**Visit note: geared stepper for a drive-components maker**

The customer sells motors and drives by catalogue to builders of small robots and packaging machines. It wants a two-phase stepper motor with a coaxial planetary gearbox: 57 mm frame, ratio 3:1, one catalogue item. It would build 10,000 a year on its own lines and will pay for tooling that a run of several years earns back. This is a middle-priced product: cost counts, but sloppy positioning would lose the sale.

**At the output**
- Hold 3.4 N m. Run with 2.7 N m up to 130 rpm, and with at least half of that at 333 rpm.
- Backlash under 15 arcmin.
- 200 N across the shaft, 15 mm out from the mounting face, and 100 N pushing inward.
- 10,000 running hours.

**Gearbox on its own**
- Rated 25 N m at the output. The customer will also put it on its stronger motors, which have the NEMA 23 face and an 8 mm shaft standing out 20.6 mm. It can finish those shafts to suit.

**What it must fit**
- Machine plate: NEMA 23, pilot 38.1 x 1.6 mm, M5 screws on a 47.14 mm square.
- Customers' hubs: 10 mm shaft, 4 x 4 x 18 key, shaft end 26.5 mm from the mounting face.
- Existing drivers: 24 to 48 V, 2 A a phase, 200 full steps per motor turn, four-way plug at 2.5 mm pitch.

**Limits**
- No more than 115 mm behind the machine plate, and 1.5 kg.
- Inside the 57 mm square, except that the lead exit may stand out 3 mm on one side.
- IP44, indoors, up to 40 °C.

No brake or position feedback is wanted. The machines hold their loads by other means when power is off.

## Design

**What the output figures ask of the motor and the teeth**

At 95% efficiency the motor must hold 3.4 / (3 x 0.95) = 1.2 N m and run with 0.95 N m up to 390 rpm, and with half of that at 1,000 rpm. The 25 N m rating is far above that and sizes the gearbox. It puts 25 / 3 = 8.3 N m on the sun, 257 N on each of three sun meshes, and 25 / (3 x 0.0162) = 514 N on each planet pin.

**A 3:1 stage inside 57 mm**

At 3:1 the planets are a quarter of the ring's diameter. The ring's pitch circle is 43.2 mm, so the planets' is 10.8 mm. Module 0.6 gives 36, 18 and 72 teeth. Module 0.9 would give 12-tooth planets, which a plain 20° hob undercuts.

| Choice | Taken | Alternative | Why it loses |
|---|---|---|---|
| Ring gear | cut in the outer barrel | ring with a 3 mm rim in a light housing | reaches radius 25.35; the M3 threads start at 24.25 |
| Sun | keyed on the motor shaft | own bearing and clamp hub | about 13 mm in place of a 5.5 mm hub; fits, but adds a bearing, a clamp and an access hole |
| Sun's freedom | fixed | floating on a loose coupling | the 3 arcmin of backlash left allow only 0.01 mm of play at the 8 mm shaft |
| Planet bearing | two 4 x 5.5 bushes | 4 x 8 needle bearing | leaves 0.65 mm under the tooth roots, not 1.9 |
| Pins | held at both ends | overhung | 514 N tilts a 4 mm pin by 0.05 mm across the planet's width |

Over some 11 mm of shared face, root stress is 257 / (11 x 0.6 x 0.31) = 126 MPa. If one planet carried everything it would be about 380 MPa, so sun and planets are case-hardened.

**Keeping sun, ring and carrier on one axis**

Nothing floats, so the housing must centre the gears. The sun mesh is thinned by 0.05 mm in all and closes when the sun stands 0.05 / (2 tan 20°) = 0.07 mm off. Three spigots, each drawn with 0.008 mm of play, join motor, input flange, barrel and output flange. Dowels only clock the flanges; their holes have 0.05 mm of play and leave the centring to the spigots.

The barrel is round, which leaves 0.6 mm beside an 8.5 mm M5 head behind the mounting flange.

**Output shaft: short span, long overhang**

Two sealed 6000 bearings sit either side of a 4 mm shoulder, 12 mm between centres. The 200 N acts 17.4 mm in front of the front one, which carries 200 x 29.4 / 12 = 490 N. With thrust and preload that is about 560 N. At a rating near 4.6 kN the life is over 25,000 h at 333 rpm. A spacer 0.03 mm shorter than the shoulder preloads the pair.

Inward thrust passes through circlip, shim and front bearing to the shoulder.

Carrier and shaft are one piece. At the keyway a 7.5 mm core remains: 16 x 25,000 / (π x 7.5³) = 300 MPa in shear, against roughly 430 MPa at yield for 42CrMo4 at 30 HRC.

**200 steps from fifty teeth**

Fifty rotor teeth and two phases give 1.8°. Eight stator poles carry six teeth each. They stand 45° apart, or 6.25 tooth pitches, so neighbours are a quarter pitch out of step.

The rotor has two toothed cores with a ring magnet between them. One shaft flat lies a quarter pitch off a tooth; the second core is turned over and so stands half a pitch from the first. The air gap is 0.08 mm. The shaft is austenitic stainless, because ordinary steel would short the magnet from core to core.

Each phase has four coils of 42 turns, with a mean turn of about 0.1 m. In 0.475 mm wire that is 1.6 ohm at 20 °C, and 2 x 1.6 x 2² = 12.8 W at standstill, before the copper warms.

**Pieces and how they are made**

Ten thousand a year should carry casting dies, press tools and moulds.

| Piece | Material | Process | What it asks of the shape |
|---|---|---|---|
| Two flanges, two caps | aluminium A380 | die-cast, seats turned, painted | draft of 1° outside, 3° inside; cored pockets |
| Barrel | 42CrMo4 | turned from tube, broached, teeth nitrided, seats ground | 46 mm seats at both ends, so the broach runs clear |
| Carrier shaft | 42CrMo4, 30 HRC | upset-forged, turned, milled, ground | centre holes at both ends |
| Retaining plate | C45 | stamped, drilled, reamed | flat, 3 mm |
| Sun, planets | 16MnCr5 | turned, hobbed, case-hardened, bores ground | sun's hub smaller than its tooth roots |
| Stator and rotor sheets | M400-50A, 0.5 mm | stamped and interlocked | pierced end sheets part the stacks |
| Rotor shaft | stainless 303 | turned, milled, ground | wheel run-outs beside the collar |
| Insulators | PA6-GF30 | injection-moulded | 0.5° draft on the slot liners |
| Bearing spacer | 11SMnPb30 | turned, graded by length | plain sleeve |
| Terminal board; films; grommet | FR4; PET; NBR | etched; die-cut; moulded | grommet in a vee notch |

Bought: bearings, bushes, needle-roller pins, washers, magnet, wire, sun key, dowels, screws, circlip, plug and warning label.

**Leads**

The phase ends and four leads are soldered to a board on the rear insulator. The leads leave through a grommet trapped between rear cap and stator, and end in the four-way plug.

**Assembly and service**

1. Wind the stator. Press the cores on the shaft with the magnet still dead, and grind and wash the teeth before the bearings go on.
2. Close the motor with four M3 x 50 tie screws, magnetise it, then fit key, sun and set screw, and stick the warning label on the rear cap.
3. Build the carrier into the output flange and screw on the barrel. Add the planets through its open end, one at a time, then plate, grease and input flange.
4. Lower in the motor, turning it until the sun meshes. Four M4 screws hold it; corner flutes along the motor let a key reach them, so it comes off without taking the gearbox apart. The input side then stands open and must be covered.

**Verdict on each target**

| Target | Verdict |
|---|---|
| 3.4 N m held, 2.7 N m running | to be tested; rests on estimated motor torques of 1.2 and 0.95 N m, with nothing spare for the tenth of its flux the magnet loses at 110 °C: the stack must grow unless the hot torque is shown |
| Half torque at 333 rpm | to be tested; about 60% estimated; torque at 24 V must be worked out for both speeds, and the winding changed if it is short |
| Gearbox 25 N m | to be tested; the stresses above hold under steady load, fatigue at the keyway is still to be worked out, and load sharing, screw friction, bush wear at 514 / (2 x 4 x 4) = 16 MPa and the output key at 25,000 / (5.75 x 1.5 x 14) = 207 MPa are unproven |
| 200 N across, 100 N inward | met; 43 MPa of bending at the keyway's inner end: 200 x 9 / (π x 7.5³ / 32), or 130 MPa with a notch factor of 3, against a fatigue limit near 400 MPa |
| Backlash under 15 arcmin | 12 as drawn: (0.05 + 0.03) / 2 + 0.015 = 0.055 mm at 16.2 mm; near 14 with the thinnest pins, which leaves 0.006 mm at that radius for tooth-thickness errors and bush wear, whose limits must be set; to be tested on each unit |
| 10,000 h | bearings met for fatigue; their grease and rubber seals to be tested at 110 °C, bushes at 1.7 MPa and 0.28 m/s; standard 2RS seals and the NBR grommet last only to about 100 °C and must change to FKM |
| Plate, hub and stronger motors | plate and hub met: pilot 38.08 x 1.6 mm, 5.2 mm holes on 47.14 mm, shaft 9.99 mm with a 4 x 18 mm keyway, ending at 26.5 mm; stronger motors to be tested, as they need a 2 mm keyway and a pilot held as closely as this motor's, which the customer has yet to confirm |
| Driver, 200 steps, plug | met at 2 A, 1.8° and 2.5 mm pitch; torque at 24 V open |
| 115 mm behind the plate | met, 101.6 mm with the warning label |
| 57 mm square, exit within 3 mm | met; grommet stands out 1.5 mm, and the flexible leads need room beyond it |
| 1.5 kg | met; 1.28 kg budgeted, perhaps 1.37 kg as drawn |
| IP44 | to be tested; there are sealed bearings and close spigots, but no gaskets |
| 40 °C | to be tested; windings at their class B limit of 130 °C have 1.43 times their cold resistance, and 1.43 x 12.8 = 18.3 W over 0.026 m² at 10 W/m²K heats the case by about 70 K, to 110 °C; the windings may then be only 20 K hotter, or they need class F insulation |
| Middle price | not costed, nor is the tooling's payback; both need prices before release |

**Weak spots**

- With no floating gear, the planets share load only as well as the parts are made.
- The retaining plate passes 257 N a pin to the posts by friction. At 25 N m each M3 screw must clamp with about 1.7 kN, and the tightening torque for it must be set.
- The 10 mm shaft winds up by about 4 arcmin at 2.7 N m, on top of the backlash.

**Burns from the motor case**

Held at full current, the case is too hot to touch even in a room at 20 °C, and bare black paint gives no sign of it. A yellow hot-surface label, ISO 7010 W017 with 25 mm sides, therefore sits on the rear cap. It is 0.1 mm polyester for 150 °C, as the case reaches 110 °C; on a side of the motor it would stand outside the 57 mm square. A label stops no hand, so the catalogue and manual must tell machine builders to guard the case; this stays open until the customer agrees.

design.py (build123d, millimetres) builds the pieces and their assembly, and ends with product, the parts list, where each made piece names the folder of its shop programs. Its other words: bodies: what moves as one, the first standing still; joins: how the copies of a body hold; joints: a tree, each at 0 in the pose drawn; flexible: thin and springy; couples: gears, screws, belts and cables; cables: drawn only; order: each copy with the way it comes from, and how far; show: about six seconds of the product at work; stands: false if it is held, hung or bolted down; mounted: what a wall, door or bench holds; planet: wheels on a carrier; in_place: wound, tied or threaded where it sits; yearly: how many are made in a year; spec: the ratings, loads, sizes and flows of such a product; drives: what moves each axis; tools: tool points with their payload; tolerances: datums, sizes and fits that matter, by piece. Part 1 of 2:

FILE: design.py
"""Geared stepper motor: a 57 mm two-phase hybrid motor with a one-stage 3:1 planetary gearbox.

Pieces are built about their own z axis. In the product that axis lies along +x, and x = 0 is the motor's mounting face.
"""
import math

from build123d import *


# ---------------------------------------------------------------- fits and draft
PRESS = 0.02  # interference of a press fit
SEAT, HOUSING_GRIP = 0.004, 0.008  # grip of a ball bearing's journal, k5, and of a seat that holds it fast, M6
SNUG = 0.008  # play of a ground or finely bored seat, and of the three spigots that keep sun, ring and carrier on one axis
SLIP = 0.02  # play of the other spigots, or of a pin in the part that comes off it
SEAT_BAND, HOUSING_BAND = [-0.003, 0.003], [-0.01, 0.004]  # under and over the sizes as drawn, for those two fits
CORE_BAND = [-0.03, 0.015]  # likewise, of the rotor cores' punched bore
FLAT_GRIP, SHAFT_FLAT_BAND, CORE_FLAT_BAND = 0.04, 0.02, 0.035  # the flats that clock the cores: their grip, and the band each way of the milled and the punched one
LEAD_IN, PIN_LEAD_IN = 0.4, 0.3  # chamfer on spigots and bores, and on pins and their holes
DRAFT_OUT, DRAFT_IN = 1, 3  # die castings, degrees
CAST_R = 0.8  # inside corners of die castings
M3, M3_CORE, M3_CLEAR = 3, 2.5, 3.4
M4, M4_CORE = 4, 3.3

# ---------------------------------------------------------------- NEMA 23 face
FRAME = 57
BOLT_SQUARE = 47.14
PILOT_D, PILOT_H = 38.1, 1.6
MOTOR_HOLE_D = 5
MOTOR_SHAFT_D, MOTOR_SHAFT_OUT = 8, 20.6
AXIS_HEIGHT = FRAME / 2

# ---------------------------------------------------------------- motor, outside
REAR_CAP_L, FRONT_CAP_L = 11.5, 9.5
SHEET, STATOR_SHEETS = 0.5, 67
STACK_L = SHEET * STATOR_SHEETS  # the height holds, not the count: the press gauges the strip, and ends the stack within half a sheet of it
FLUTE_WALL, FLUTE_R, FLUTE_EDGE_R, FLUTE_ROOT_R = 19, 5, 1.5, 0.6  # the corner flutes that let a key reach the motor screws
MOTOR_FLANGE_T, MOTOR_FLANGE_R, MOTOR_FLANGE_CHAMFER = 5, 3, 0.8
REAR_EDGE_R = 0.5
LABEL_SIDE, LABEL_T, LABEL_R = 25, 0.1, 1.5  # the hot-surface warning, on the rear cap, where it stays inside the frame's square
TIE_PITCH = (32, 51)
TIE_HOLE_D, TIE_SCREW_L = 3.2, 50
TIE_POCKET_R, TIE_POCKET_DEPTH, TIE_POCKET_FLARE, TIE_POCKET_BEVEL = 3.2, 2.8, 5, 0.6
MOTOR_SCREW_L = 10
HEAD_R, HEAD_FOOT_D, HEAD_FOOT_H = 0.8, 6.6, 0.9  # the motor screws' heads: a rounded crown on a plain foot
HEAD_KNURLS, KNURL_FROM, KNURL_L = 48, 1.7, 1.4  # in a band round the crown

# ---------------------------------------------------------------- stator
STATOR_BORE = 36
POLES, POLE_TEETH, POLE_W = 8, 6, 5.6  # a pole is as wide as its six teeth together
SHOE_BACK, YOKE = 20, 25  # from the axis to the flat back of a pole shoe, and to the yoke
SLOT_CORNER, SLOT_MOUTH = 26.4, 1.9
TOOTH_GAP, TOOTH_DEPTH = 1.35, 0.9  # leaves teeth of 0.4 of the pitch
LOCK_D, LOCK_H = 1.5, 0.25  # half-sheared interlocks
STATOR_LOCK_PITCH = TIE_PITCH[::-1]

# ---------------------------------------------------------------- rotor
ROTOR_TEETH = 50
TOOTH_PITCH = 360 / ROTOR_TEETH
AIR_GAP = 0.08
ROTOR_D = STATOR_BORE - 2 * AIR_GAP
CORE_SHEETS, CORE_BORE = 25, 10  # each core is stacked to the height of that many sheets, within half a sheet, like the stator
CORE_GRIP, CORE_LEAD_IN = 0.03, 0.2  # the ground seats over the cores' bore, and the lead-in of seats and flat
CORE_FLAT = 4.4  # from the axis; it lies a quarter of a pitch off a tooth, so a core that is turned over stands half a pitch from the other
SHAFT_FLAT = CORE_FLAT + FLAT_GRIP  # it grips too, so that neither core can stand turned on its seat
CORE_RELIEF_W, CORE_RELIEF_D = 1, 9.7  # where the wheel runs out, each side of the collar
ROTOR_LOCKS, ROTOR_LOCK_R = 5, 12
MAGNET_D, MAGNET_BORE, MAGNET_T, BOND_LINE = 33, 11.6, 3, 0.03
MAGNET_COLLAR_D, MAGNET_COLLAR_L = MAGNET_BORE - 0.1, MAGNET_T + 2 * BOND_LINE  # it stops both cores, so the press never loads the magnet
MOTOR_BEARING = (MOTOR_SHAFT_D, 22, 7)  # 608-2RS: bore, outside, width
JOURNAL_RUN_OUT = 1  # past the front bearing, from where the shaft is a sliding fit
WAVE_OD, WAVE_ID, WAVE_T, WAVE_H, WAVE_FREE = 21.6, 17.8, 0.3, 1.2, 2.1  # it presses with about 30 N
WAVE_SHIM = (16, 21.9, 0.3)  # DIN 988 16 x 22: bore, outside, thickness
SUN_KEY_W, SUN_KEY_L, SUN_KEY_SUNK, SUN_KEYWAY_DEPTH = 2, 16, 1.2, 1  # DIN 6885 A 2 x 2

# ---------------------------------------------------------------- inside the caps
ROOM, ROOM_CORNER_R = 25.9, 2  # from the axis to the walls round the end turns
FRONT_ROOM_DEPTH, REAR_ROOM_DEPTH = 6.3, 9.6
HUB_R, HUB_RELIEF, CAP_SPIGOT_L = 18.5, 0.3, 2
HUB_GROOVE, HUB_GROOVE_DEPTH = (13, 16.4), 6.3  # cored between the bearing boss and the spigot
FRONT_SEAT_DEPTH, REAR_SEAT_DEPTH = 8, 8.5  # bearing shoulders, from the stator
CAP_SEAT_D = MOTOR_BEARING[1] + SNUG
SEAT_RELIEF_D, SEAT_RELIEF = 18, 0.5
CAP_BORE = 10  # in the front cap; the rear cap is shut

# ---------------------------------------------------------------- winding
LINER, LINER_PLAY, LINER_DRAFT = 0.85, 0.1, 0.5
LINER_L = STACK_L / 2 - 0.3
GUARD, RIM, RIM_DRAFT = 19.7, 25.2, 1  # the walls that keep the end turns in
FRONT_RIM_H, REAR_RIM_H = 5.6, 6.6  # the rear ones hold the board 1.2 above the coil shield
WIRE_SLIT = 2.2
PEG_D, PEG_H, PEG_R = 1.4, 1.6, 26.3
COIL_INSET, COIL_BUILD = 1.1, 4.3  # from the iron to the first turns, and their depth
COIL_FROM, COIL_TO, COIL_WINDOW = SHOE_BACK + COIL_INSET, YOKE - COIL_INSET, POLE_W + 2 * COIL_INSET
COIL_TURNS, WIRE_D, PHASE_OHMS, PHASE_AMPS = 42, 0.475, 1.6, 2
BOARD_T, BOARD_IN, BOARD_OUT, BOARD_SPAN, BOARD_NOTCH = 0.8, 19.6, 25.1, 80, 1.8
TAIL_R, TAIL_HOLE_D, TAIL_ANGLES = 24, 0.8, (-67.5, -22.5, 22.5, 67.5)  # where the four phase ends come up through the board
LEAD_D, LEAD_PITCH, LEAD_PAD_AT, PAD_HOLE_D = 1.6, 2.5, 23.1, 1  # soldered through, and clipped to 0.7 before the board is seated
LEAD_OFFSETS = [(k - 1.5) * LEAD_PITCH for k in range(4)]
LEAD_DEPTH = REAR_RIM_H + BOARD_T + LEAD_D / 2  # from the stator
FILM_T, FILM_OUT, FILM_BORE = 0.25, 24.2, 40
SHIELD_W, SHIELD_L, SHIELD_R = 3, 14, 0.8  # a strip of the same film, on the end turn under the leads' joints
NOTCH_W, NOTCH_LEAN, NOTCH_WALL, GROMMET_POCKET_W = 14, 8, 26.9, 17.5  # the lead exit, on the far side; its vee guides the grommet in
GROMMET_FROM, GROMMET_TO, GROMMET_W, GROMMET_LIP = 25.5, 30, 16, 1.2
WAIST_PLAY, BEAD_W, BEAD_SQUEEZE = 0.2, 0.6, 0.3  # only the bead is squeezed, and the play round the waist takes its rubber
LEAD_HOLE_D = 1.3  # grips each lead by 19%
PLUG_L, PLUG_W, PLUG_H, PLUG_AT = 7.8, 10.7, 4.1, (30, 48)  # JST XHP-4

# ---------------------------------------------------------------- gearbox, outside
INPUT_FLANGE_T, OUTPUT_FLANGE_T = 5.5, 7.5
FLANGE_CORNER, FLANGE_EDGE_R = 3, 1
INPUT_FLANGE_CHAMFER, OUTPUT_FLANGE_CHAMFER = 0.6, 0.3  # toward the motor, and round both faces
BARREL_D, BARREL_L, BARREL_CHAMFER = 57, 34, 0.3
MOUNT_HOLE_D = 5.2  # the output face repeats the NEMA 23 pilot and holes
PILOT_UNDERCUT, PILOT_UNDERCUT_RAMP = 0.2, 30  # at the pilot's root, so that a sharp-edged plate seats
SHAFT_D, SHAFT_OUT, SHAFT_CHAMFER = 10, 26.5, 0.8
KEYWAY_W, KEYWAY_L, KEYWAY_DEPTH, KEYWAY_END = 4, 18, 2.5, 2.5  # on the far side; this series takes a 4 x 4 x 18 key of form A, and hubs with a 4 mm keyway

# ---------------------------------------------------------------- gears
MODULE, PRESSURE_ANGLE = 0.6, 20
SUN_TEETH, PLANET_TEETH, PLANETS = 36, 18, 3
RING_TEETH = SUN_TEETH + 2 * PLANET_TEETH
RATIO = 1 + RING_TEETH / SUN_TEETH
PLANET_R = MODULE * (SUN_TEETH + PLANET_TEETH) / 2
# Off each tooth. The sun's mesh has the most, as the motor's fits bear on it. With the bushes' play, the output has 12 arcmin of backlash.
SUN_THINNING, PLANET_THINNING, RING_THINNING = 0.035, 0.015, 0.015
RING_BORE = 42.2  # the ring's tips are shortened to clear the planets' flanks
RING_ROOT = MODULE * (RING_TEETH + 2.5)
RING_FROM, RING_TO = 3.2, 16  # in the barrel
RING_MOUTH_D, RING_MOUTH_ANGLE = 45, 30  # a cone over the teeth's whole depth leads the planets in
PLANET_W, TOOTH_CHAMFER = 12, 0.3
SUN_W, SUN_HUB_D, SUN_HUB_L, SUN_HUB_R = 12.5, 18, 5.5, 0.8
SET_SCREW_AT, SET_SCREW_L = 2.9, 4
PIN_D, PIN_L, PIN_GRIP = 4, 19.8, 0.03  # a needle roller, 0 to 0.01 under size
BUSH_D, BUSH_L, BUSH_PLAY = 5.5, 4, 0.015  # ISO 3547, one in each end of a planet, burnished in line once they are in; grease lies between them
PIN_IN_PLATE, PIN_ROOM, PIN_VENT_D = 2, 0.3, 2  # the pins are shut in between the floors of their holes
THRUST_WASHER = (PIN_D + 0.06, 8, 0.5)

# ---------------------------------------------------------------- carrier and housing
CARRIER_D, CARRIER_T, CARRIER_BORE, WINDOW_W, POST_ROOT_R = 41, 6, 24, 19, 0.5
PLANET_FLOAT = 0.2
POST_L = PLANET_W + 2 * THRUST_WASHER[2] + PLANET_FLOAT
PIN_IN_CARRIER = PIN_L - POST_L - PIN_IN_PLATE
PLATE_T, PLATE_SCREW_L = 3, 8  # the pins locate the plate, and its screws only clamp it
COLLAR_D, COLLAR_L = 14, 1
UNDERCUT_R, UNDERCUT_DEPTH, UNDERCUT_L, UNDERCUT_RAMP = 0.6, 0.3, 2.5, 15  # DIN 509 E 0.6 x 0.3, at the collar
CENTRE_D = 2.5  # centre holes in the shaft ends
OUTPUT_BEARING = (SHAFT_D, 26, 8)  # 6000-2RS C3; the rear outer ring is pressed, the front one slides
SHOULDER_D, SHOULDER_L = 22.5, 4
PRELOAD = 0.03  # about 90 N, back to back: 200 N across the shaft then moves the planets by 0.011
SPACER_D, SPACER_BORE, SPACER_CHAMFER = 14, 10.1, 0.3
SPACER_L = SHOULDER_L - PRELOAD  # graded in steps of 0.01 and picked to the gauged gap; the bearings are drawn without their end play
OUTPUT_SHIM = (SHAFT_D + 0.06, 16, 1)  # picked so that the circlip is tight
CIRCLIP_T, CIRCLIP_GROOVE_D, CIRCLIP_GROOVE_W = 1, 9.6, 1.1  # DIN 471 10 x 1
SPIGOT_D, SPIGOT_L = 46, 3
INPUT_BORE_L, INPUT_RECESS_D = 2.5, 42.4
OUTPUT_HUB_D, OUTPUT_POCKET_D, OUTPUT_WEB, RIBS, RIB_W = 31, 42, 3, 4, 2
SCREW_CIRCLE_R, COUNTERBORE_D, COUNTERBORE_DEPTH = 25.75, 6, 3.2
INPUT_SCREW_L, OUTPUT_SCREW_L = 8, 10
THREAD_DEPTH, CORE_DEPTH = 7, 9
DOWEL_D, DOWEL_L, DOWEL_OUT, DOWEL_ANGLE, DOWEL_ROOM = 2.5, 6, 2, 25, 1  # the spigot centres a flange before the dowel meets it
DOWEL_HOLE_D = DOWEL_D + 0.05  # in the flanges: the dowel only clocks them, and leaves the centring to the spigot

# ---------------------------------------------------------------- stations along x
X_STACK_FRONT = -FRONT_CAP_L
X_STACK_REAR = X_STACK_FRONT - STACK_L
X_STACK_MID = X_STACK_FRONT - STACK_L / 2
X_FRONT_BEARING = X_STACK_FRONT + FRONT_SEAT_DEPTH - MOTOR_BEARING[2]
X_REAR_SEAT = X_STACK_REAR - REAR_SEAT_DEPTH
X_REAR_BEARING = X_REAR_SEAT + WAVE_SHIM[2] + WAVE_H
X_BARREL = INPUT_FLANGE_T
X_OUTPUT_FLANGE = X_BARREL + BARREL_L
X_OUTPUT_FACE = X_OUTPUT_FLANGE + OUTPUT_FLANGE_T
X_PILOT_FACE = X_OUTPUT_FACE + PILOT_H
X_TIP = X_OUTPUT_FACE + SHAFT_OUT
BEARING_SPAN = 2 * OUTPUT_BEARING[2] + SHOULDER_L
X_HUB = X_PILOT_FACE - BEARING_SPAN
X_SHIM = X_PILOT_FACE - PRELOAD
X_CARRIER = X_HUB - COLLAR_L - CARRIER_T
X_PLATE = X_CARRIER - POST_L - PLATE_T
X_PLANET = X_CARRIER - (POST_L + PLANET_W) / 2
X_SUN = MOTOR_SHAFT_OUT - SUN_HUB_L - SUN_W  # set flush with the shaft's end
X_SUN_KEY = X_SUN + (SUN_HUB_L + SUN_W) / 2

# lengths of the two shafts, from their own origins
ROTOR_SHAFT_L = MOTOR_SHAFT_OUT - X_REAR_BEARING
CORE_SEAT = (MOTOR_BEARING[2], X_FRONT_BEARING - X_REAR_BEARING)
MAGNET_COLLAR = [X_STACK_MID - X_REAR_BEARING + side * MAGNET_COLLAR_L / 2 for side in (-1, 1)]
SUN_KEY_AT = X_SUN_KEY - X_REAR_BEARING
JOURNAL_FROM = CARRIER_T + COLLAR_L
GROOVE_FROM = X_SHIM - X_CARRIER + OUTPUT_SHIM[2] + CIRCLIP_T - CIRCLIP_GROOVE_W
SHAFT_END = X_TIP - X_CARRIER
KEYWAY_AT = SHAFT_END - KEYWAY_END - KEYWAY_L / 2
HUB_END = X_HUB - X_OUTPUT_FLANGE


# ================================================================ outlines and patterns
def polar(r, angle):
    return r * math.cos(math.radians(angle)), r * math.sin(math.radians(angle))


def lean(angle, length):
    return length * math.tan(math.radians(angle))


def corners(width, height):
    return [(i * width / 2, j * height / 2) for i, j in ((1, 1), (-1, 1), (-1, -1), (1, -1))]


BOLTS = corners(BOLT_SQUARE, BOLT_SQUARE)
TIES = corners(*TIE_PITCH)
STATOR_LOCKS = corners(*STATOR_LOCK_PITCH)
CORE_LOCKS = [polar(ROTOR_LOCK_R, 360 / ROTOR_LOCKS * k) for k in range(ROTOR_LOCKS)]
HOUSING_SCREWS = [polar(SCREW_CIRCLE_R, 45 + 90 * k) for k in range(4)]
INPUT_DOWEL, OUTPUT_DOWEL = polar(SCREW_CIRCLE_R, DOWEL_ANGLE + 180), polar(SCREW_CIRCLE_R, DOWEL_ANGLE)
PLANET_ANGLES = [360 / PLANETS * k for k in range(PLANETS)]
PINS = [polar(PLANET_R, a) for a in PLANET_ANGLES]
POSTS = [polar(PLANET_R, a + 180 / PLANETS) for a in PLANET_ANGLES]
POLE_ANGLES = [360 / POLES * k for k in range(POLES)]
HALF_POLE = 180 / POLES


def facing_up(z):
    return Plane.XY.offset(z)


def facing_down(z):
    return Plane((0, 0, z), x_dir=(1, 0, 0), z_dir=(0, 0, -1))


def half_section(*points):
    """A profile of (radius, z) points, to be revolved about z; a third number rounds that corner."""
    with BuildSketch(Plane.XZ) as section:
        Polygon(*[point[:2] for point in points], align=None)
        for r, z, corner in (point for point in points if len(point) == 3):
            fillet(section.vertices().sort_by_distance((r, z, 0))[0], corner)
    return section.sketch


def octagon(apothem, corner_r=0):
    with BuildSketch() as outline:
        RegularPolygon(apothem, POLES, major_radius=False, rotation=HALF_POLE)
        if corner_r:
            fillet(outline.vertices(), corner_r)
    return outline.sketch


def motor_outline():
    """The square frame with its four corner flutes."""
    with BuildSketch() as outline:
        Rectangle(FRAME, FRAME)
        with GridLocations(FRAME + 2 * FLUTE_WALL, FRAME + 2 * FLUTE_WALL, 2, 2):
            RectangleRounded(FRAME, FRAME, FLUTE_R, mode=Mode.SUBTRACT)
        fillet([v for v in outline.vertices() if max(abs(v.X), abs(v.Y)) > FRAME / 2 - 0.01], FLUTE_EDGE_R)
    return outline.sketch


def motor_flange_outline():
    with BuildSketch() as outline:
        RectangleRounded(FRAME, FRAME, MOTOR_FLANGE_R)
    return outline.sketch


def gearbox_flange_outline():
    with BuildSketch() as outline:
        Rectangle(FRAME, FRAME)
        chamfer(outline.vertices(), FLANGE_CORNER)
        fillet(outline.vertices(), FLANGE_EDGE_R)
    return outline.sketch


def slot_corners(inset=0):
    """The winding slot between the first two poles, counter-clockwise; inset for its lining."""
    back, yoke, side, corner = SHOE_BACK + inset, YOKE - inset, POLE_W / 2 + inset, SLOT_CORNER - inset
    c, s = polar(1, HALF_POLE)
    half = [(back, side), (yoke, side), (yoke, (corner - yoke * c) / s)]
    c2, s2 = polar(1, 2 * HALF_POLE)
    other = [(u * c2 + v * s2, u * s2 - v * c2) for u, v in reversed(half)]
    return [*half, *other, polar(back / c, HALF_POLE)]


def slot_outline(inset=0, mouth=0, mouth_from=0):
    with BuildSketch() as outline:
        Polygon(*slot_corners(inset), align=None)
        if mouth:
            with PolarLocations(mouth_from, 1, HALF_POLE):
                Rectangle(YOKE - 1 - mouth_from, mouth, align=(Align.MIN, Align.CENTER))
    return outline.sketch


def pole_gap_angles():
    return [pole + TOOTH_PITCH * (k - (POLE_TEETH - 2) / 2) for pole in POLE_ANGLES for k in range(POLE_TEETH - 1)]


def tooth_flank(teeth, foot_r, tip_r, thinning, steps=4):
    """An involute flank as (radius, degrees from the tooth's middle)."""
    pitch_r, alpha = MODULE * teeth / 2, math.radians(PRESSURE_ANGLE)
    base_r = pitch_r * math.cos(alpha)
    at_base = (math.pi * MODULE / 2 - thinning) / (2 * pitch_r) + math.tan(alpha) - alpha
    first, last = (math.sqrt(max((r / base_r) ** 2 - 1, 0)) for r in (foot_r, tip_r))
    rolls = [first + (last - first) * k / steps for k in range(steps + 1)]
    return [(base_r * math.hypot(1, t), math.degrees(at_base - t + math.atan(t))) for t in rolls]


def toothed_outline(teeth, flank, root_r):
    """Teeth with that flank, the first on +x, with round roots between them."""
    pitch = 360 / teeth
    (foot_r, foot), (tip_r, tip) = flank[0], flank[-1]
    with BuildSketch() as outline:
        with BuildLine():
            for middle in (pitch * k for k in range(teeth)):
                Spline(*[polar(r, middle - a) for r, a in flank])
                ThreePointArc(polar(tip_r, middle - tip), polar(tip_r, middle), polar(tip_r, middle + tip))
                Spline(*[polar(r, middle + a) for r, a in reversed(flank)])
                ThreePointArc(polar(foot_r, middle + foot), polar(root_r, middle + pitch / 2), polar(foot_r, middle + pitch - foot))
        make_face()
    return outline.sketch


def tip_radius(teeth):
    return MODULE * (teeth / 2 + 1)


def spur_outline(teeth, thinning):
    root_r = MODULE * (teeth / 2 - 1.25)
    return toothed_outline(teeth, tooth_flank(teeth, root_r + 0.35 * MODULE, tip_radius(teeth), thinning), root_r)


def ring_flank():
    """The gaps of an inner gear are the teeth of an outer one."""
    return tooth_flank(RING_TEETH, RING_BORE / 2, RING_ROOT / 2, -RING_THINNING)


def tapped_hole():
    """A blind M3 hole that runs from z = 0 toward -z."""
    with BuildPart() as hole:
        revolve(half_section((0, 0), (M3 / 2, 0), (M3 / 2, -THREAD_DEPTH), (M3_CORE / 2, -THREAD_DEPTH), (M3_CORE / 2, -CORE_DEPTH), (0, -CORE_DEPTH)), Axis.Z)
    return hole.part


def pin_hole(d, depth):
    """A blind reamed hole with its lead-in, from z = 0 toward -z."""
    r, c = d / 2, PIN_LEAD_IN
    with BuildPart() as hole:
        revolve(half_section((0, 0), (r + c, 0), (r, -c), (r, -depth), (0, -depth)), Axis.Z)
    return hole.part


# ================================================================ motor: laminations and shaft
def stator_outline():
    with BuildSketch() as outline:
        add(motor_outline())
        Circle(STATOR_BORE / 2, mode=Mode.SUBTRACT)
        slot = slot_outline(0, SLOT_MOUTH, STATOR_BORE / 2 - 1)
        with PolarLocations(0, POLES):
            add(slot, mode=Mode.SUBTRACT)
        with Locations(*[Location(polar(STATOR_BORE / 2, a), a) for a in pole_gap_angles()]):
            SlotOverall(2 * TOOTH_DEPTH, TOOTH_GAP, mode=Mode.SUBTRACT)
        with Locations(*TIES):
            Circle(TIE_HOLE_D / 2, mode=Mode.SUBTRACT)
    return outline.sketch


def interlocked_sheet(outline, locks):
    """A lamination with half-sheared pegs above, which press into the pits of the next."""
    with BuildPart() as sheet:
        extrude(outline, SHEET)
        with Locations(*locks):
            Cylinder(LOCK_D / 2, LOCK_H, align=(Align.CENTER, Align.CENTER, Align.MIN), mode=Mode.SUBTRACT)
            with Locations((0, 0, SHEET)):
                Cylinder((LOCK_D + PRESS) / 2, LOCK_H, align=(Align.CENTER, Align.CENTER, Align.MIN))
    return sheet.part


def end_sheet(outline, locks):
    """Pierced where the others have pegs, so that a stack parts from the next in the die, and ends flat."""
    with BuildPart() as sheet:
        extrude(outline, SHEET)
        with Locations(*locks):
            Hole(LOCK_D / 2)
    return sheet.part


def make_stator_lamination():
    return interlocked_sheet(stator_outline(), STATOR_LOCKS)


def make_stator_end_lamination():
    return end_sheet(stator_outline(), STATOR_LOCKS)


def rotor_outline():
    with BuildSketch() as bore:
        Circle(CORE_BORE / 2)
        with Locations((CORE_FLAT, 0)):
            Rectangle(CORE_BORE, CORE_BORE, align=(Align.MIN, Align.CENTER), mode=Mode.SUBTRACT)
    with BuildSketch() as outline:
        Circle(ROTOR_D / 2)
        with PolarLocations(ROTOR_D / 2, ROTOR_TEETH, TOOTH_PITCH / 4):
            SlotOverall(2 * TOOTH_DEPTH, TOOTH_GAP, mode=Mode.SUBTRACT)
        add(bore.sketch, mode=Mode.SUBTRACT)
    return outline.sketch


def make_rotor_lamination():
    return interlocked_sheet(rotor_outline(), CORE_LOCKS)


def make_rotor_end_lamination():
    return end_sheet(rotor_outline(), CORE_LOCKS)


def make_rotor_shaft():
    """z = 0 at the rear end. The core seats are also the shoulders of the bearings; the collar between them centres the magnet, and one flat clocks both cores."""
    journal, seat, nose = (MOTOR_SHAFT_D + SEAT) / 2, (CORE_BORE + CORE_GRIP) / 2, (MOTOR_SHAFT_D - SNUG) / 2
    (rear, front), (collar_from, collar_to), c, e = CORE_SEAT, MAGNET_COLLAR, LEAD_IN, CORE_LEAD_IN
    collar, neck, w = MAGNET_COLLAR_D / 2, CORE_RELIEF_D / 2, CORE_RELIEF_W
    step, centre = front + MOTOR_BEARING[2] + JOURNAL_RUN_OUT, CENTRE_D / 2
    with BuildPart() as shaft:
        revolve(half_section((0, lean(60, centre)), (centre, 0), (journal - c, 0), (journal, c), (journal, rear),
                             (seat - e, rear), (seat, rear + 2 * c), (seat, collar_from - w), (neck, collar_from - w), (neck, collar_from),
                             (collar, collar_from), (collar, collar_to - e), (collar - e, collar_to),
                             (neck, collar_to), (neck, collar_to + w), (seat, collar_to + w), (seat, front - 2 * c), (seat - e, front),
                             (journal, front), (journal, step), (nose, step), (nose, ROTOR_SHAFT_L - c), (nose - c, ROTOR_SHAFT_L),
                             (centre, ROTOR_SHAFT_L), (0, ROTOR_SHAFT_L - lean(60, centre))), Axis.Z)
        with BuildSketch(Plane.XZ):  # the flat
            Polygon((SHAFT_FLAT - e, rear), (CORE_BORE, rear), (CORE_BORE, front), (SHAFT_FLAT - e, front), (SHAFT_FLAT, front - e), (SHAFT_FLAT, rear + e), align=None)
        extrude(amount=collar, both=True, mode=Mode.SUBTRACT)
        with BuildSketch(Plane.YZ.offset(MOTOR_SHAFT_D / 2 - SUN_KEY_SUNK)):
            with Locations((0, SUN_KEY_AT)):
                SlotOverall(SUN_KEY_L, SUN_KEY_W, rotation=90)
        extrude(amount=SUN_KEY_W, mode=Mode.SUBTRACT)
    return shaft.part


# ================================================================ motor: caps (z = 0 on the stator, +z away from it)
def cap_room(depth):
    """The room for the end turns round the hub, and the groove that cores the hub out."""
    inner, outer = HUB_GROOVE
    taper = lean(DRAFT_IN, HUB_GROOVE_DEPTH + CAP_SPIGOT_L)
    with BuildPart() as room:
        extrude(octagon(ROOM, ROOM_CORNER_R), depth, taper=DRAFT_IN)
        revolve(half_section((0, 0), (HUB_R, 0), (HUB_R + lean(DRAFT_IN, depth), depth), (0, depth)), Axis.Z, mode=Mode.SUBTRACT)
        revolve(half_section((inner, -CAP_SPIGOT_L), (outer, -CAP_SPIGOT_L), (outer - taper, HUB_GROOVE_DEPTH), (inner + taper, HUB_GROOVE_DEPTH)), Axis.Z)
        fillet([edge for solid in room.solids() for edge in solid.edges().group_by(Axis.Z)[-1]], CAST_R)
    return room.part


def cap_spigot():
    """Centres the cap in the stator bore."""
    r = (STATOR_BORE - SLIP) / 2
    return half_section((0, -CAP_SPIGOT_L), (r - LEAD_IN, -CAP_SPIGOT_L), (r, LEAD_IN - CAP_SPIGOT_L), (r, 0), (0, 0))


def cap_relief():
    """Keeps the hub off the stator's teeth."""
    r = (STATOR_BORE - SLIP) / 2
    return half_section((r, 0), (HUB_R + 1, 0), (HUB_R + 1, HUB_RELIEF), (r, HUB_RELIEF))


def cap_seat(depth):
    """The bearing's outer ring slides in it."""
    r, mouth = CAP_SEAT_D / 2, -CAP_SPIGOT_L
    return half_section((0, mouth), (r + LEAD_IN, mouth), (r, mouth + LEAD_IN), (r, depth), (SEAT_RELIEF_D / 2, depth), (SEAT_RELIEF_D / 2, depth + SEAT_RELIEF),
                        (0, depth + SEAT_RELIEF))


def tie_pockets(past=2):
    """Open pockets that sink the tie screws' heads below the mounting face; their mouths are bevelled."""
    bevel_from, bevel = FRAME / 2 - TIE_PITCH[1] / 2 - TIE_POCKET_BEVEL, TIE_POCKET_BEVEL + past
    x, y = polar(TIE_POCKET_R, -TIE_POCKET_FLARE)
    wide = x + lean(TIE_POCKET_FLARE, bevel_from - y)
    with BuildSketch() as outline:
        with BuildLine():
            ThreePointArc((-x, y), (0, -TIE_POCKET_R), (x, y))
            Polyline((x, y), (wide, bevel_from), (wide + bevel, bevel_from + bevel), (-wide - bevel, bevel_from + bevel), (-wide, bevel_from), (-x, y))
        make_face()
    with BuildPart() as pocket:
        extrude(facing_down(FRONT_CAP_L) * outline.sketch, TIE_POCKET_DEPTH, taper=DRAFT_IN)
    return [Location((x, y), 180 if y > 0 else 0) * pocket.part for x, y in TIES]


def make_front_cap():
    widest, screw_seat = FRONT_CAP_L - MOTOR_FLANGE_CHAMFER, FRONT_CAP_L - MOTOR_FLANGE_T
    pilot, top = (PILOT_D - SNUG) / 2, FRONT_CAP_L + PILOT_H
    with BuildPart() as cap:
        with Locations((0, 0, screw_seat)):
            Box(FRAME + 4, FRAME + 4, widest - screw_seat, align=(Align.CENTER, Align.CENTER, Align.MIN))
        extrude(facing_down(widest) * motor_outline(), widest, taper=DRAFT_OUT)
        fillet(cap.faces().filter_by(Plane.XY).sort_by(Axis.Z)[1].inner_wires()[0].edges(), FLUTE_ROOT_R)
        extrude(facing_down(widest) * motor_flange_outline(), widest, taper=DRAFT_OUT, mode=Mode.INTERSECT)
        extrude(facing_up(widest) * motor_flange_outline(), MOTOR_FLANGE_CHAMFER, taper=45)  # the chamfer
        revolve(half_section((0, FRONT_CAP_L), (pilot, FRONT_CAP_L), (pilot, top - LEAD_IN), (pilot - LEAD_IN, top), (0, top)), Axis.Z)
        revolve(cap_spigot(), Axis.Z)
        add(cap_room(FRONT_ROOM_DEPTH), mode=Mode.SUBTRACT)
        revolve(cap_relief(), Axis.Z, mode=Mode.SUBTRACT)
        revolve(cap_seat(FRONT_SEAT_DEPTH), Axis.Z, mode=Mode.SUBTRACT)
        Hole(CAP_BORE / 2)
        add(tie_pockets(), mode=Mode.SUBTRACT)
        with Locations(*TIES):
            Hole(TIE_HOLE_D / 2)
        with Locations(*BOLTS):
            Hole(MOTOR_HOLE_D / 2)
    return cap.part


def lead_exit(past=2):
    """The notch for the grommet, and the pocket that takes its inner lip."""
    with BuildPart() as notch:
        with BuildSketch():
            with Locations((NOTCH_WALL, 0)):
                RectangleRounded(NOTCH_WALL - GUARD - 1, GROMMET_POCKET_W, CAST_R, align=(Align.MAX, Align.CENTER))
        extrude(amount=REAR_ROOM_DEPTH, taper=DRAFT_IN)
        with BuildSketch():
            with Locations((YOKE - past, 0)):
                Rectangle(FRAME / 2 - YOKE + 2 * past, NOTCH_W, align=(Align.MIN, Align.CENTER))
        extrude(amount=REAR_ROOM_DEPTH, taper=NOTCH_LEAN)
    return notch.part


def make_rear_cap():
    with BuildPart() as cap:
        extrude(motor_outline(), REAR_CAP_L, taper=DRAFT_OUT)
        fillet(cap.edges().group_by(Axis.Z)[-1], REAR_EDGE_R)
        revolve(cap_spigot(), Axis.Z)
        add(cap_room(REAR_ROOM_DEPTH), mode=Mode.SUBTRACT)
        add(lead_exit(), mode=Mode.SUBTRACT)
        revolve(cap_relief(), Axis.Z, mode=Mode.SUBTRACT)
        revolve(cap_seat(REAR_SEAT_DEPTH), Axis.Z, mode=Mode.SUBTRACT)
        with Locations(*TIES):
            Hole(M3 / 2)
    return cap.part


# ================================================================ motor: winding (z = 0 on the stator, +z away from it)
def winding_room(rim_h):
    """One funnel for all slots, from the rim to the liners' tips, with the wire slits; it opens out over the poles as the bed of the end turns."""
    inset = LINER_PLAY + LINER
    at_rim = inset - lean(LINER_DRAFT, rim_h)
    with BuildPart() as pole:
        with BuildSketch(facing_up(-LINER_L)):
            with Locations((SHOE_BACK - 1, 0)):
                Rectangle(YOKE - SHOE_BACK + 2, POLE_W + 2 * (inset + lean(LINER_DRAFT, LINER_L)), align=(Align.MIN, Align.CENTER))
        extrude(amount=LINER_L + LINER, taper=LINER_DRAFT)
    with BuildPart() as slit:
        with BuildSketch(facing_down(rim_h)):
            with PolarLocations(GUARD, 1, HALF_POLE):
                Rectangle(YOKE - 1 - GUARD, WIRE_SLIT, align=(Align.MIN, Align.CENTER))
        extrude(amount=rim_h + LINER_L, taper=LINER_DRAFT)
    with BuildSketch() as outer:
        add(octagon(YOKE - at_rim))
        RegularPolygon(SLOT_CORNER - at_rim, POLES, major_radius=False, mode=Mode.INTERSECT)
    with BuildPart() as room:
        extrude(facing_down(rim_h) * outer.sketch, rim_h + LINER_L, taper=LINER_DRAFT)
        extrude(facing_up(-LINER_L) * octagon(SHOE_BACK + inset + lean(LINER_DRAFT, LINER_L)), LINER_L + rim_h, taper=LINER_DRAFT, mode=Mode.SUBTRACT)
        with PolarLocations(0, POLES):
            add(pole.part, mode=Mode.SUBTRACT)
            add(slit.part)
    return room.part


def insulator(rim_h, pegs):
    with BuildPart() as liner:
        extrude(facing_down(0) * slot_outline(LINER_PLAY), LINER_L, taper=LINER_DRAFT)
    with BuildPart() as body:
        extrude(octagon(RIM), rim_h, taper=RIM_DRAFT)
        extrude(facing_down(rim_h) * octagon(GUARD + lean(RIM_DRAFT, rim_h)), rim_h, taper=RIM_DRAFT, mode=Mode.SUBTRACT)
        with PolarLocations(0, POLES):
            add(liner.part)
        add(winding_room(rim_h), mode=Mode.SUBTRACT)
        if pegs:
            with BuildSketch(facing_up(rim_h)):
                with Locations(*pegs):
                    Circle(PEG_D / 2)
            extrude(amount=PEG_H)
    return body.part


def make_front_insulator():
    return insulator(FRONT_RIM_H, [])


def make_rear_insulator():
    """With four pegs that locate the terminal board."""
    return insulator(REAR_RIM_H, [polar(PEG_R, a) for a in TAIL_ANGLES])


def make_coil():
    """The envelope of one pole's turns, about the middle of the stack; the pole points along x."""
    length = STACK_L + 2 * LINER
    with BuildPart() as coil:
        with BuildSketch(Plane.YZ.offset(COIL_FROM)):
            RectangleRounded(COIL_WINDOW + 2 * COIL_BUILD, length + 2 * COIL_BUILD, COIL_BUILD)
            Rectangle(COIL_WINDOW, length, mode=Mode.SUBTRACT)
        extrude(amount=COIL_TO - COIL_FROM)
        fillet([edge for side in coil.faces().filter_by(Plane.YZ) for edge in side.outer_wire().edges()], 2 * WIRE_D)
    return coil.part


def board_outline():
    with BuildSketch() as outline:
        add(octagon(BOARD_OUT))
        add(octagon(BOARD_IN, 2), mode=Mode.SUBTRACT)
        Polygon((0, 0), polar(FRAME, -BOARD_SPAN), (FRAME, 0), polar(FRAME, BOARD_SPAN), align=None, mode=Mode.INTERSECT)
        with Locations(*[Location(polar(PEG_R + BOARD_NOTCH, a), a) for a in TAIL_ANGLES]):
            SlotCenterToCenter(2 * BOARD_NOTCH, BOARD_NOTCH, mode=Mode.SUBTRACT)
    return outline.sketch


def make_terminal_board():
    with BuildPart() as board:
        extrude(board_outline(), BOARD_T)
        with Locations(*[polar(TAIL_R, a) for a in TAIL_ANGLES]):
            Hole(TAIL_HOLE_D / 2)
        with Locations(*[(LEAD_PAD_AT, y) for y in LEAD_OFFSETS]):
            Hole(PAD_HOLE_D / 2)
    return board.part


def make_insulating_film():
    with BuildPart() as film:
        extrude(octagon(FILM_OUT, ROOM_CORNER_R), FILM_T)
        Hole(FILM_BORE / 2)
    return film.part


def make_coil_shield():
    with BuildPart() as shield:
        with BuildSketch():
            RectangleRounded(SHIELD_W, SHIELD_L, SHIELD_R)
        extrude(amount=FILM_T)
    return shield.part


def make_grommet():
    """Drawn free. The bead round its waist is squeezed between the rear cap's notch and the stator, and its holes grip the leads."""
    depth, wall_out = REAR_ROOM_DEPTH, FRAME / 2
    taper = lean(DRAFT_IN, depth)
    with BuildPart() as grommet:
        with BuildSketch(Plane.YZ.offset((NOTCH_WALL + wall_out - BEAD_W) / 2)):  # bead
            Trapezoid(NOTCH_W, depth, 90 - NOTCH_LEAN, align=(Align.CENTER, Align.MIN))
            offset(amount=BEAD_SQUEEZE)
        extrude(amount=BEAD_W)
        chamfer([edge for side in grommet.faces().filter_by(Plane.YZ) for edge in side.edges()], BEAD_W / 3)
        with BuildSketch(Plane.YZ.offset(GROMMET_FROM)):  # waist
            Trapezoid(NOTCH_W - 2 * WAIST_PLAY, depth - WAIST_PLAY, 90 - NOTCH_LEAN, align=(Align.CENTER, Align.MIN))
        extrude(amount=wall_out - GROMMET_FROM)
        with BuildSketch(Plane.XZ):  # inner lip
            Polygon((GROMMET_FROM, 0), (NOTCH_WALL, 0), (NOTCH_WALL - taper, depth), (GROMMET_FROM, depth), align=None)
        extrude(amount=GROMMET_W / 2, both=True)
        with BuildSketch(Plane.YZ.offset(wall_out)) as lip:  # outer lip
            Rectangle(GROMMET_W, depth + GROMMET_LIP, align=(Align.CENTER, Align.MIN))
            fillet(lip.vertices().group_by(Axis.Y)[-1], GROMMET_LIP)
        extrude(amount=GROMMET_TO - wall_out)
        with BuildSketch(Plane.YZ.offset(GROMMET_FROM)):
            with Locations(*[(y, LEAD_DEPTH) for y in LEAD_OFFSETS]):
                Circle(LEAD_HOLE_D / 2)
        extrude(amount=GROMMET_TO - GROMMET_FROM, mode=Mode.SUBTRACT)
    return grommet.part


# ================================================================ gearbox: housing
def make_input_flange():
    """z = 0 on the motor."""
    spigot, bore, recess, c = (SPIGOT_D - SNUG) / 2, PILOT_D / 2, INPUT_RECESS_D / 2, LEAD_IN
    top, dowel_hole = INPUT_FLANGE_T + SPIGOT_L, pin_hole(DOWEL_HOLE_D, DOWEL_OUT + DOWEL_ROOM)
    with BuildPart() as flange:
        extrude(facing_down(INPUT_FLANGE_T) * gearbox_flange_outline(), INPUT_FLANGE_T, taper=DRAFT_OUT)
        chamfer(flange.edges().group_by(Axis.Z)[0], INPUT_FLANGE_CHAMFER)
        revolve(half_section((0, INPUT_FLANGE_T), (spigot, INPUT_FLANGE_T), (spigot, top - c), (spigot - c, top), (0, top)), Axis.Z)
        revolve(half_section((0, 0), (bore + c, 0), (bore, c), (bore, INPUT_BORE_L),
                             (recess - lean(DRAFT_IN, top - INPUT_BORE_L), INPUT_BORE_L, CAST_R), (recess, top), (0, top)), Axis.Z, mode=Mode.SUBTRACT)
        with Locations(*BOLTS):
            Hole(M4 / 2)
        with Locations((*INPUT_DOWEL, INPUT_FLANGE_T)):
            add(dowel_hole, mode=Mode.SUBTRACT)
        with Locations(*[Pos(x, y) * Rot(180, 0, 0) for x, y in HOUSING_SCREWS]):
            CounterBoreHole(M3_CLEAR / 2, COUNTERBORE_D / 2, COUNTERBORE_DEPTH)
    return flange.part


def make_barrel():
    """The ring gear; z = 0 on the input flange."""
    # 42CrMo4 at 30 HRC; the teeth are nitrided after broaching, and the flanges' seats then ground true to them
    r, seat, bore, e, c = BARREL_D / 2, SPIGOT_D / 2, RING_BORE / 2, BARREL_CHAMFER, LEAD_IN
    hole, mouth = tapped_hole(), RING_MOUTH_D / 2
    with BuildPart() as barrel:
        revolve(half_section((seat + c, 0), (r - e, 0), (r, e), (r, BARREL_L - e), (r - e, BARREL_L), (seat + c, BARREL_L), (seat, BARREL_L - c),
                             (seat, RING_TO), (bore - 1, RING_TO), (bore - 1, RING_FROM + lean(RING_MOUTH_ANGLE, mouth - bore + 1)), (mouth, RING_FROM),
                             (seat, RING_FROM), (seat, c)), Axis.Z)
        extrude(facing_up(RING_FROM) * toothed_outline(RING_TEETH, ring_flank(), bore), RING_TO - RING_FROM, mode=Mode.SUBTRACT)
        with Locations(*[Pos(x, y) * end for x, y in HOUSING_SCREWS for end in (Rot(180, 0, 0), Pos(0, 0, BARREL_L))]):
            add(hole, mode=Mode.SUBTRACT)
        with Locations((*INPUT_DOWEL, 0), (*OUTPUT_DOWEL, BARREL_L)):
            Cylinder((DOWEL_D - PRESS) / 2, 2 * (DOWEL_L - DOWEL_OUT + DOWEL_ROOM), mode=Mode.SUBTRACT)
    return barrel.part


def output_pockets():
    """Cored between the bearing hub, the spigot and the ribs."""
    floor = OUTPUT_FLANGE_T - OUTPUT_WEB
    with BuildPart() as pockets:
        with BuildSketch(facing_up(-SPIGOT_L)) as plan:
            Circle(OUTPUT_POCKET_D / 2)
            Circle(OUTPUT_HUB_D / 2 + lean(DRAFT_IN, -SPIGOT_L - HUB_END), mode=Mode.SUBTRACT)
            with PolarLocations(OUTPUT_HUB_D / 2, RIBS, 45):
                Rectangle(OUTPUT_HUB_D, RIB_W, mode=Mode.SUBTRACT)
            fillet(plan.vertices().filter_by(lambda v: abs(abs(v.X) - abs(v.Y)) < 2 * RIB_W), 2 * CAST_R)
        extrude(amount=floor + SPIGOT_L, taper=DRAFT_IN)
        fillet(pockets.edges().group_by(Axis.Z)[-1], CAST_R)
    return pockets.part


def make_output_flange():
    """z = 0 on the barrel; the hub reaches back into it."""
    spigot, pilot, hub = (SPIGOT_D - SNUG) / 2, (PILOT_D - SLIP) / 2, OUTPUT_HUB_D / 2
    rear, front, shoulder, c = (OUTPUT_BEARING[1] - HOUSING_GRIP) / 2, (OUTPUT_BEARING[1] + SNUG) / 2, SHOULDER_D / 2, LEAD_IN
    face, top, width, u = OUTPUT_FLANGE_T, OUTPUT_FLANGE_T + PILOT_H, OUTPUT_BEARING[2], PILOT_UNDERCUT
    dowel_hole = pin_hole(DOWEL_HOLE_D, DOWEL_OUT + DOWEL_ROOM)
    with BuildPart() as flange:
        extrude(gearbox_flange_outline(), OUTPUT_FLANGE_T, taper=DRAFT_OUT)
        chamfer([edge for side in flange.faces().filter_by(Plane.XY) for edge in side.edges()], OUTPUT_FLANGE_CHAMFER)
        revolve(half_section((0, HUB_END), (hub, HUB_END), (hub + lean(DRAFT_IN, -SPIGOT_L - HUB_END), -SPIGOT_L),
                             (spigot - c, -SPIGOT_L), (spigot, c - SPIGOT_L), (spigot, 0), (0, 0)), Axis.Z)
        revolve(half_section((0, face - 1), (pilot + 1, face - 1), (pilot + 1, face), (pilot - u, face, u), (pilot - u, face + 1.5 * u),
                             (pilot, face + 1.5 * u + lean(90 - PILOT_UNDERCUT_RAMP, u)), (pilot, top - u), (pilot - u, top), (0, top)), Axis.Z)
        add(output_pockets(), mode=Mode.SUBTRACT)
        revolve(half_section((0, HUB_END), (rear + c, HUB_END), (rear, HUB_END + c), (rear, HUB_END + width), (shoulder, HUB_END + width),
                             (shoulder, top - width), (front, top - width), (front, top - c), (front + c, top), (0, top)), Axis.Z, mode=Mode.SUBTRACT)
        with Locations(*BOLTS):
            Hole(MOUNT_HOLE_D / 2)
        with Locations(*[(x, y, OUTPUT_FLANGE_T) for x, y in HOUSING_SCREWS]):
            CounterBoreHole(M3_CLEAR / 2, COUNTERBORE_D / 2, COUNTERBORE_DEPTH)
        with Locations(Pos(*OUTPUT_DOWEL) * Rot(180, 0, 0)):
            add(dowel_hole, mode=Mode.SUBTRACT)
    return flange.part


# ================================================================ gearbox: gears and carrier
def make_sun_gear():
    """z = 0 at the end of the hub. The keyway lies on +x, under a tooth gap, and the set screw bears on the key."""
    bore, hub, tip, top, c = MOTOR_SHAFT_D / 2, SUN_HUB_D / 2, tip_radius(SUN_TEETH), SUN_HUB_L + SUN_W, TOOTH_CHAMFER
    shoulder = hub + SUN_HUB_R + 0.1
    with BuildPart() as sun:
        extrude(facing_up(SUN_HUB_L) * Rot(0, 0, 180 / SUN_TEETH) * spur_outline(SUN_TEETH, SUN_THINNING), SUN_W)
        revolve(half_section((tip - 2 * c, top), (tip + c, top - 3 * c), (tip + c, top)), Axis.Z, mode=Mode.SUBTRACT)  # leads the teeth into mesh
        revolve(half_section((0, 0), (hub - c, 0), (hub, c), (hub, SUN_HUB_L, SUN_HUB_R), (shoulder, SUN_HUB_L), (shoulder, top), (0, top)), Axis.Z)
        revolve(half_section((0, 0), (bore + c, 0), (bore, c), (bore, top - c), (bore + c, top), (0, top)), Axis.Z, mode=Mode.SUBTRACT)
        Box(bore + SUN_KEYWAY_DEPTH, SUN_KEY_W, top, align=(Align.MIN, Align.CENTER, Align.MIN), mode=Mode.SUBTRACT)
        with BuildSketch(Plane.YZ):
            with Locations((0, SET_SCREW_AT)):
                Circle(M3 / 2)
        extrude(amount=hub, mode=Mode.SUBTRACT)
    return sun.part


def make_planet_gear():
    bore, tip, c = BUSH_D / 2, tip_radius(PLANET_TEETH), TOOTH_CHAMFER
    with BuildPart() as planet:
        extrude(spur_outline(PLANET_TEETH, PLANET_THINNING), PLANET_W)
        for z, inward in ((0, 1), (PLANET_W, -1)):
            revolve(half_section((tip - c, z), (tip + c, z + 2 * c * inward), (tip + c, z)), Axis.Z, mode=Mode.SUBTRACT)
        revolve(half_section((0, 0), (bore + c, 0), (bore, c), (bore, PLANET_W - c), (bore + c, PLANET_W), (0, PLANET_W)), Axis.Z, mode=Mode.SUBTRACT)
    return planet.part

def make_carrier_shaft():
    """z = 0 on the face that the planets run against; three posts reach back between them."""
    # 42CrMo4, tempered to 30 HRC before the first cut and not heated again; pin holes and journal are both cut true to the centre holes
    r, collar, journal, shaft, groove, c = CARRIER_D / 2, COLLAR_D / 2, (SHAFT_D + SEAT) / 2, (SHAFT_D - SNUG) / 2, CIRCLIP_GROOVE_D / 2, LEAD_IN
    groove_to, neck, neck_to = GROOVE_FROM + CIRCLIP_GROOVE_W, SHAFT_D / 2 - UNDERCUT_DEPTH, JOURNAL_FROM + UNDERCUT_L
    hole, pin_seat = tapped_hole(), pin_hole(PIN_D - PIN_GRIP, PIN_IN_CARRIER + PIN_ROOM)
    with BuildPart() as window:
        Box(CARRIER_D, WINDOW_W, POST_L, align=(Align.MIN, Align.CENTER, Align.MAX))
        fillet(window.edges().filter_by(Axis.X).group_by(Axis.Z)[-1], POST_ROOT_R)
    with BuildPart() as carrier:
        revolve(half_section((CARRIER_BORE / 2, -POST_L), (r - c, -POST_L), (r, c - POST_L), (r, CARRIER_T - c), (r - c, CARRIER_T),
                             (collar, CARRIER_T), (collar, JOURNAL_FROM), (neck, JOURNAL_FROM, UNDERCUT_R), (neck, neck_to - lean(90 - UNDERCUT_RAMP, UNDERCUT_DEPTH)),
                             (journal, neck_to), (journal, GROOVE_FROM), (groove, GROOVE_FROM), (groove, groove_to), (shaft, groove_to),
                             (shaft, SHAFT_END - SHAFT_CHAMFER), (shaft - SHAFT_CHAMFER, SHAFT_END),
                             (CENTRE_D / 2, SHAFT_END), (0, SHAFT_END - lean(60, CENTRE_D / 2)),
                             (0, lean(60, CENTRE_D / 2)), (CENTRE_D / 2, 0), (CARRIER_BORE / 2, 0, POST_ROOT_R)), Axis.Z)
        with PolarLocations(0, PLANETS):
            add(window.part, mode=Mode.SUBTRACT)
        with Locations(*[Pos(x, y) * Rot(180, 0, 0) for x, y in PINS]):
            Hole(PIN_VENT_D / 2)
            add(pin_seat, mode=Mode.SUBTRACT)
        with Locations(*[Pos(x, y, -POST_L) * Rot(180, 0, 0) for x, y in POSTS]):
            add(hole, mode=Mode.SUBTRACT)
        with BuildSketch(Plane.YZ.offset(SHAFT_D / 2 - KEYWAY_DEPTH)):
            with Locations((0, KEYWAY_AT)):
                SlotOverall(KEYWAY_L, KEYWAY_W, rotation=90)
        extrude(amount=KEYWAY_W, mode=Mode.SUBTRACT)
    return carrier.part


def make_retaining_plate():
    """Closes the carrier and supports the rear ends of the pins; z = 0 toward the motor."""
    pin_seat = pin_hole(PIN_D + SLIP, PIN_IN_PLATE + PIN_ROOM)
    with BuildPart() as plate:
        with BuildSketch():
            Circle(CARRIER_D / 2)
            Circle(CARRIER_BORE / 2, mode=Mode.SUBTRACT)
        extrude(amount=PLATE_T)
        with Locations(*[(x, y, PLATE_T) for x, y in PINS]):
            Hole(PIN_VENT_D / 2)
            add(pin_seat, mode=Mode.SUBTRACT)
        with Locations(*POSTS):
            Hole(M3_CLEAR / 2)
    return plate.part


def sleeve(bore, outside, length, edge=0):
    with BuildPart() as ring:
        with BuildSketch():
            Circle(outside / 2)
            Circle(bore / 2, mode=Mode.SUBTRACT)
        extrude(amount=length)
        if edge:
            chamfer(ring.edges().filter_by(GeomType.CIRCLE), edge)
    return ring.part


def make_bearing_spacer():
    return sleeve(SPACER_BORE, SPACER_D, SPACER_L, SPACER_CHAMFER)


# ================================================================ bought parts
def raceway(bore, outside):
    """Radii of a ball bearing: the inner ring's land, the balls' track, the outer ring's land, and a ball."""
    depth = (outside - bore) / 2
    return bore / 2 + 0.32 * depth, bore / 2 + depth / 2, outside / 2 - 0.32 * depth, 0.28 * depth


def make_inner_ring(bore, outside, width):
    land, track, _, ball = raceway(bore, outside)
    with BuildPart() as ring:
        add(sleeve(bore, 2 * land, width, 0.3))
        with Locations((0, 0, width / 2)):
            Torus(track, ball + SLIP, mode=Mode.SUBTRACT)
    return ring.part


def make_outer_ring(bore, outside, width):
    """With its seals, cage and seven balls as one solid"""
    inner_land, track, land, ball = raceway(bore, outside)
    lip, r, e = inner_land + 0.05, outside / 2, 0.3
    with BuildPart() as ring:
        revolve(half_section((lip, e), (land, e), (land, 0), (r - e, 0), (r, e),
                             (r, width - e), (r - e, width), (land, width), (land, width - e), (lip, width - e)), Axis.Z)
        with Locations((0, 0, width / 2)):
            with PolarLocations(track, 7):
                Sphere(ball, rotation=(0, 0, 90))
    return ring.part


def shank(d, length, top=0):
    e = 0.12 * d
    return half_section((0, top), (d / 2, top), (d / 2, e - length), (d / 2 - e, -length), (0, -length))


def socket(across_flats, z):
    with BuildSketch(facing_up(z)) as hexagon:
        RegularPolygon(across_flats / 2, 6, major_radius=False)
    return hexagon.sketch


def make_housing_screw(length):
    """ISO 4762 M3."""
    head_d, key = 5.5, 2.5
    with BuildPart() as screw:
        Cylinder(head_d / 2, M3, align=(Align.CENTER, Align.CENTER, Align.MIN))
        fillet(screw.edges().sort_by(Axis.Z)[-1], 0.15 * M3)
        revolve(shank(M3, length), Axis.Z)
        extrude(socket(key, M3), -0.55 * M3, mode=Mode.SUBTRACT)
    return screw.part


def make_motor_screw():
    """ISO 4762 M4."""
    r, foot, key, knurl = 3.5, HEAD_FOOT_D / 2, 3, 0.16
    with BuildPart() as screw:
        revolve(half_section((0, 0), (foot, 0), (foot, HEAD_FOOT_H), (r, HEAD_FOOT_H + HEAD_R / 2, HEAD_R), (r, M4, HEAD_R), (0, M4)), Axis.Z)
        with BuildSketch(facing_up(KNURL_FROM)):
            with PolarLocations(r, HEAD_KNURLS):
                Rectangle(knurl, knurl, rotation=45)
        extrude(amount=KNURL_L, mode=Mode.SUBTRACT)
        revolve(shank(M4, MOTOR_SCREW_L), Axis.Z)
        extrude(socket(key, M4), -0.55 * M4, mode=Mode.SUBTRACT)
    return screw.part


def make_tie_screw():
    """M3, with the head of ISO 7045."""
    head_d, head_h = 5.6, 2.4
    with BuildPart() as screw:
        Cylinder(head_d / 2, head_h, align=(Align.CENTER, Align.CENTER, Align.MIN))
        fillet(screw.edges().sort_by(Axis.Z)[-1], 1.3)
        revolve(shank(M3, TIE_SCREW_L), Axis.Z)
        with BuildSketch(facing_up(head_h)):
            Rectangle(3, 0.7)
            Rectangle(0.7, 3)
        extrude(amount=-1.5, mode=Mode.SUBTRACT)
    return screw.part


def make_plate_screw():
    """ISO 7380 M3."""
    head_d, head_h = 5.7, 1.65
    with BuildPart() as screw:
        revolve(half_section((0, 0), (head_d / 2, 0), (head_d / 2, 0.25), (2.4, 1.2, 2), (1.3, head_h), (0, head_h)), Axis.Z)
        revolve(shank(M3, PLATE_SCREW_L), Axis.Z)
        extrude(socket(2, head_h), -1.1, mode=Mode.SUBTRACT)
    return screw.part


def make_set_screw():
    """ISO 4026 M3."""
    with BuildPart() as screw:
        revolve(shank(M3, SET_SCREW_L), Axis.Z)
        extrude(socket(1.5, 0), -1.2, mode=Mode.SUBTRACT)
    return screw.part


def make_pin(d, length):
    with BuildPart() as pin:
        Cylinder(d / 2, length, align=(Align.CENTER, Align.CENTER, Align.MIN))
        chamfer(pin.edges().filter_by(GeomType.CIRCLE), PIN_LEAD_IN)
    return pin.part


def make_sun_key():
    with BuildPart() as key:
        with BuildSketch():
            SlotOverall(SUN_KEY_L, SUN_KEY_W)
        extrude(amount=SUN_KEY_W)
    return key.part


def make_wave_washer():
    """Three waves, at its working height."""
    wave = (WAVE_H - WAVE_T) / 2
    rims = [Edge.make_spline([(*polar(d / 2, a), wave + polar(wave, 3 * a)[0]) for a in range(0, 360, 10)], periodic=True) for d in (WAVE_ID, WAVE_OD)]
    with BuildPart() as washer:
        extrude(Face.make_surface_from_curves(*rims), amount=WAVE_T, dir=(0, 0, 1))
    return washer.part


def make_circlip():
    """DIN 471, sprung into its groove, with the gap at -y."""
    inner, back, lug, lug_w, gap, eye = CIRCLIP_GROOVE_D / 2, 1.8, 3.3, 3, 2.4, 1.5
    across = (gap + lug_w) / 2
    with BuildPart() as clip:
        with BuildSketch():
            with Locations((0, 0.2 * back)):
                Circle(inner + 0.8 * back)
            with Locations((-across, -0.6 * inner), (across, -0.6 * inner)):
                Rectangle(lug_w, inner + lug, align=(Align.CENTER, Align.MAX))
            Circle(inner + lug, mode=Mode.INTERSECT)
            Circle(inner, mode=Mode.SUBTRACT)
            Rectangle(gap, inner + 2 * lug, align=(Align.CENTER, Align.MAX), mode=Mode.SUBTRACT)
            with Locations(*[(side * across, -math.sqrt((inner + lug - eye) ** 2 - across**2)) for side in (-1, 1)]):
                Circle(eye / 2, mode=Mode.SUBTRACT)
        extrude(amount=CIRCLIP_T)
    return clip.part


def make_warning_label():
    """A triangle with one corner toward +y; z = 0 on the rear cap. Its print is not drawn."""
    with BuildPart() as label:
        with BuildSketch() as outline:
            Polygon(*[polar(LABEL_SIDE / math.sqrt(3), a) for a in (90, 210, 330)], align=None)
            fillet(outline.vertices(), LABEL_R)
        extrude(amount=LABEL_T)
    return label.part


def make_plug():
    """Lies on z = 0; the leads enter at x = 0, and two ribs key it."""
    with BuildPart() as plug:
        Box(PLUG_L, PLUG_W, PLUG_H, align=(Align.MIN, Align.CENTER, Align.MIN))
        Box(0.8, PLUG_W + 1.6, PLUG_H, align=(Align.MIN, Align.CENTER, Align.MIN))
        with Locations(*[(1.5, y, PLUG_H) for y in (LEAD_OFFSETS[0], LEAD_OFFSETS[-1])]):
            Box(PLUG_L - 2.5, 0.9, 0.7, align=(Align.MIN, Align.CENTER, Align.MIN))
        with Locations(*[(x, y, PLUG_H / 2) for x in (0, PLUG_L) for y in LEAD_OFFSETS]):
            Box(4, LEAD_D + 0.1, LEAD_D + 0.1, mode=Mode.SUBTRACT)
    return plug.part


# ================================================================ places
def forward(x, turn=0):
    """On the axis at station x: the piece's z points to the output, its x to the far side."""
    return Plane((x, 0, AXIS_HEIGHT), x_dir=(0, 1, 0), z_dir=(1, 0, 0)).location * Rot(0, 0, turn)


def backward(x, turn=0):
    return forward(x, turn) * Rot(180, 0, 0)
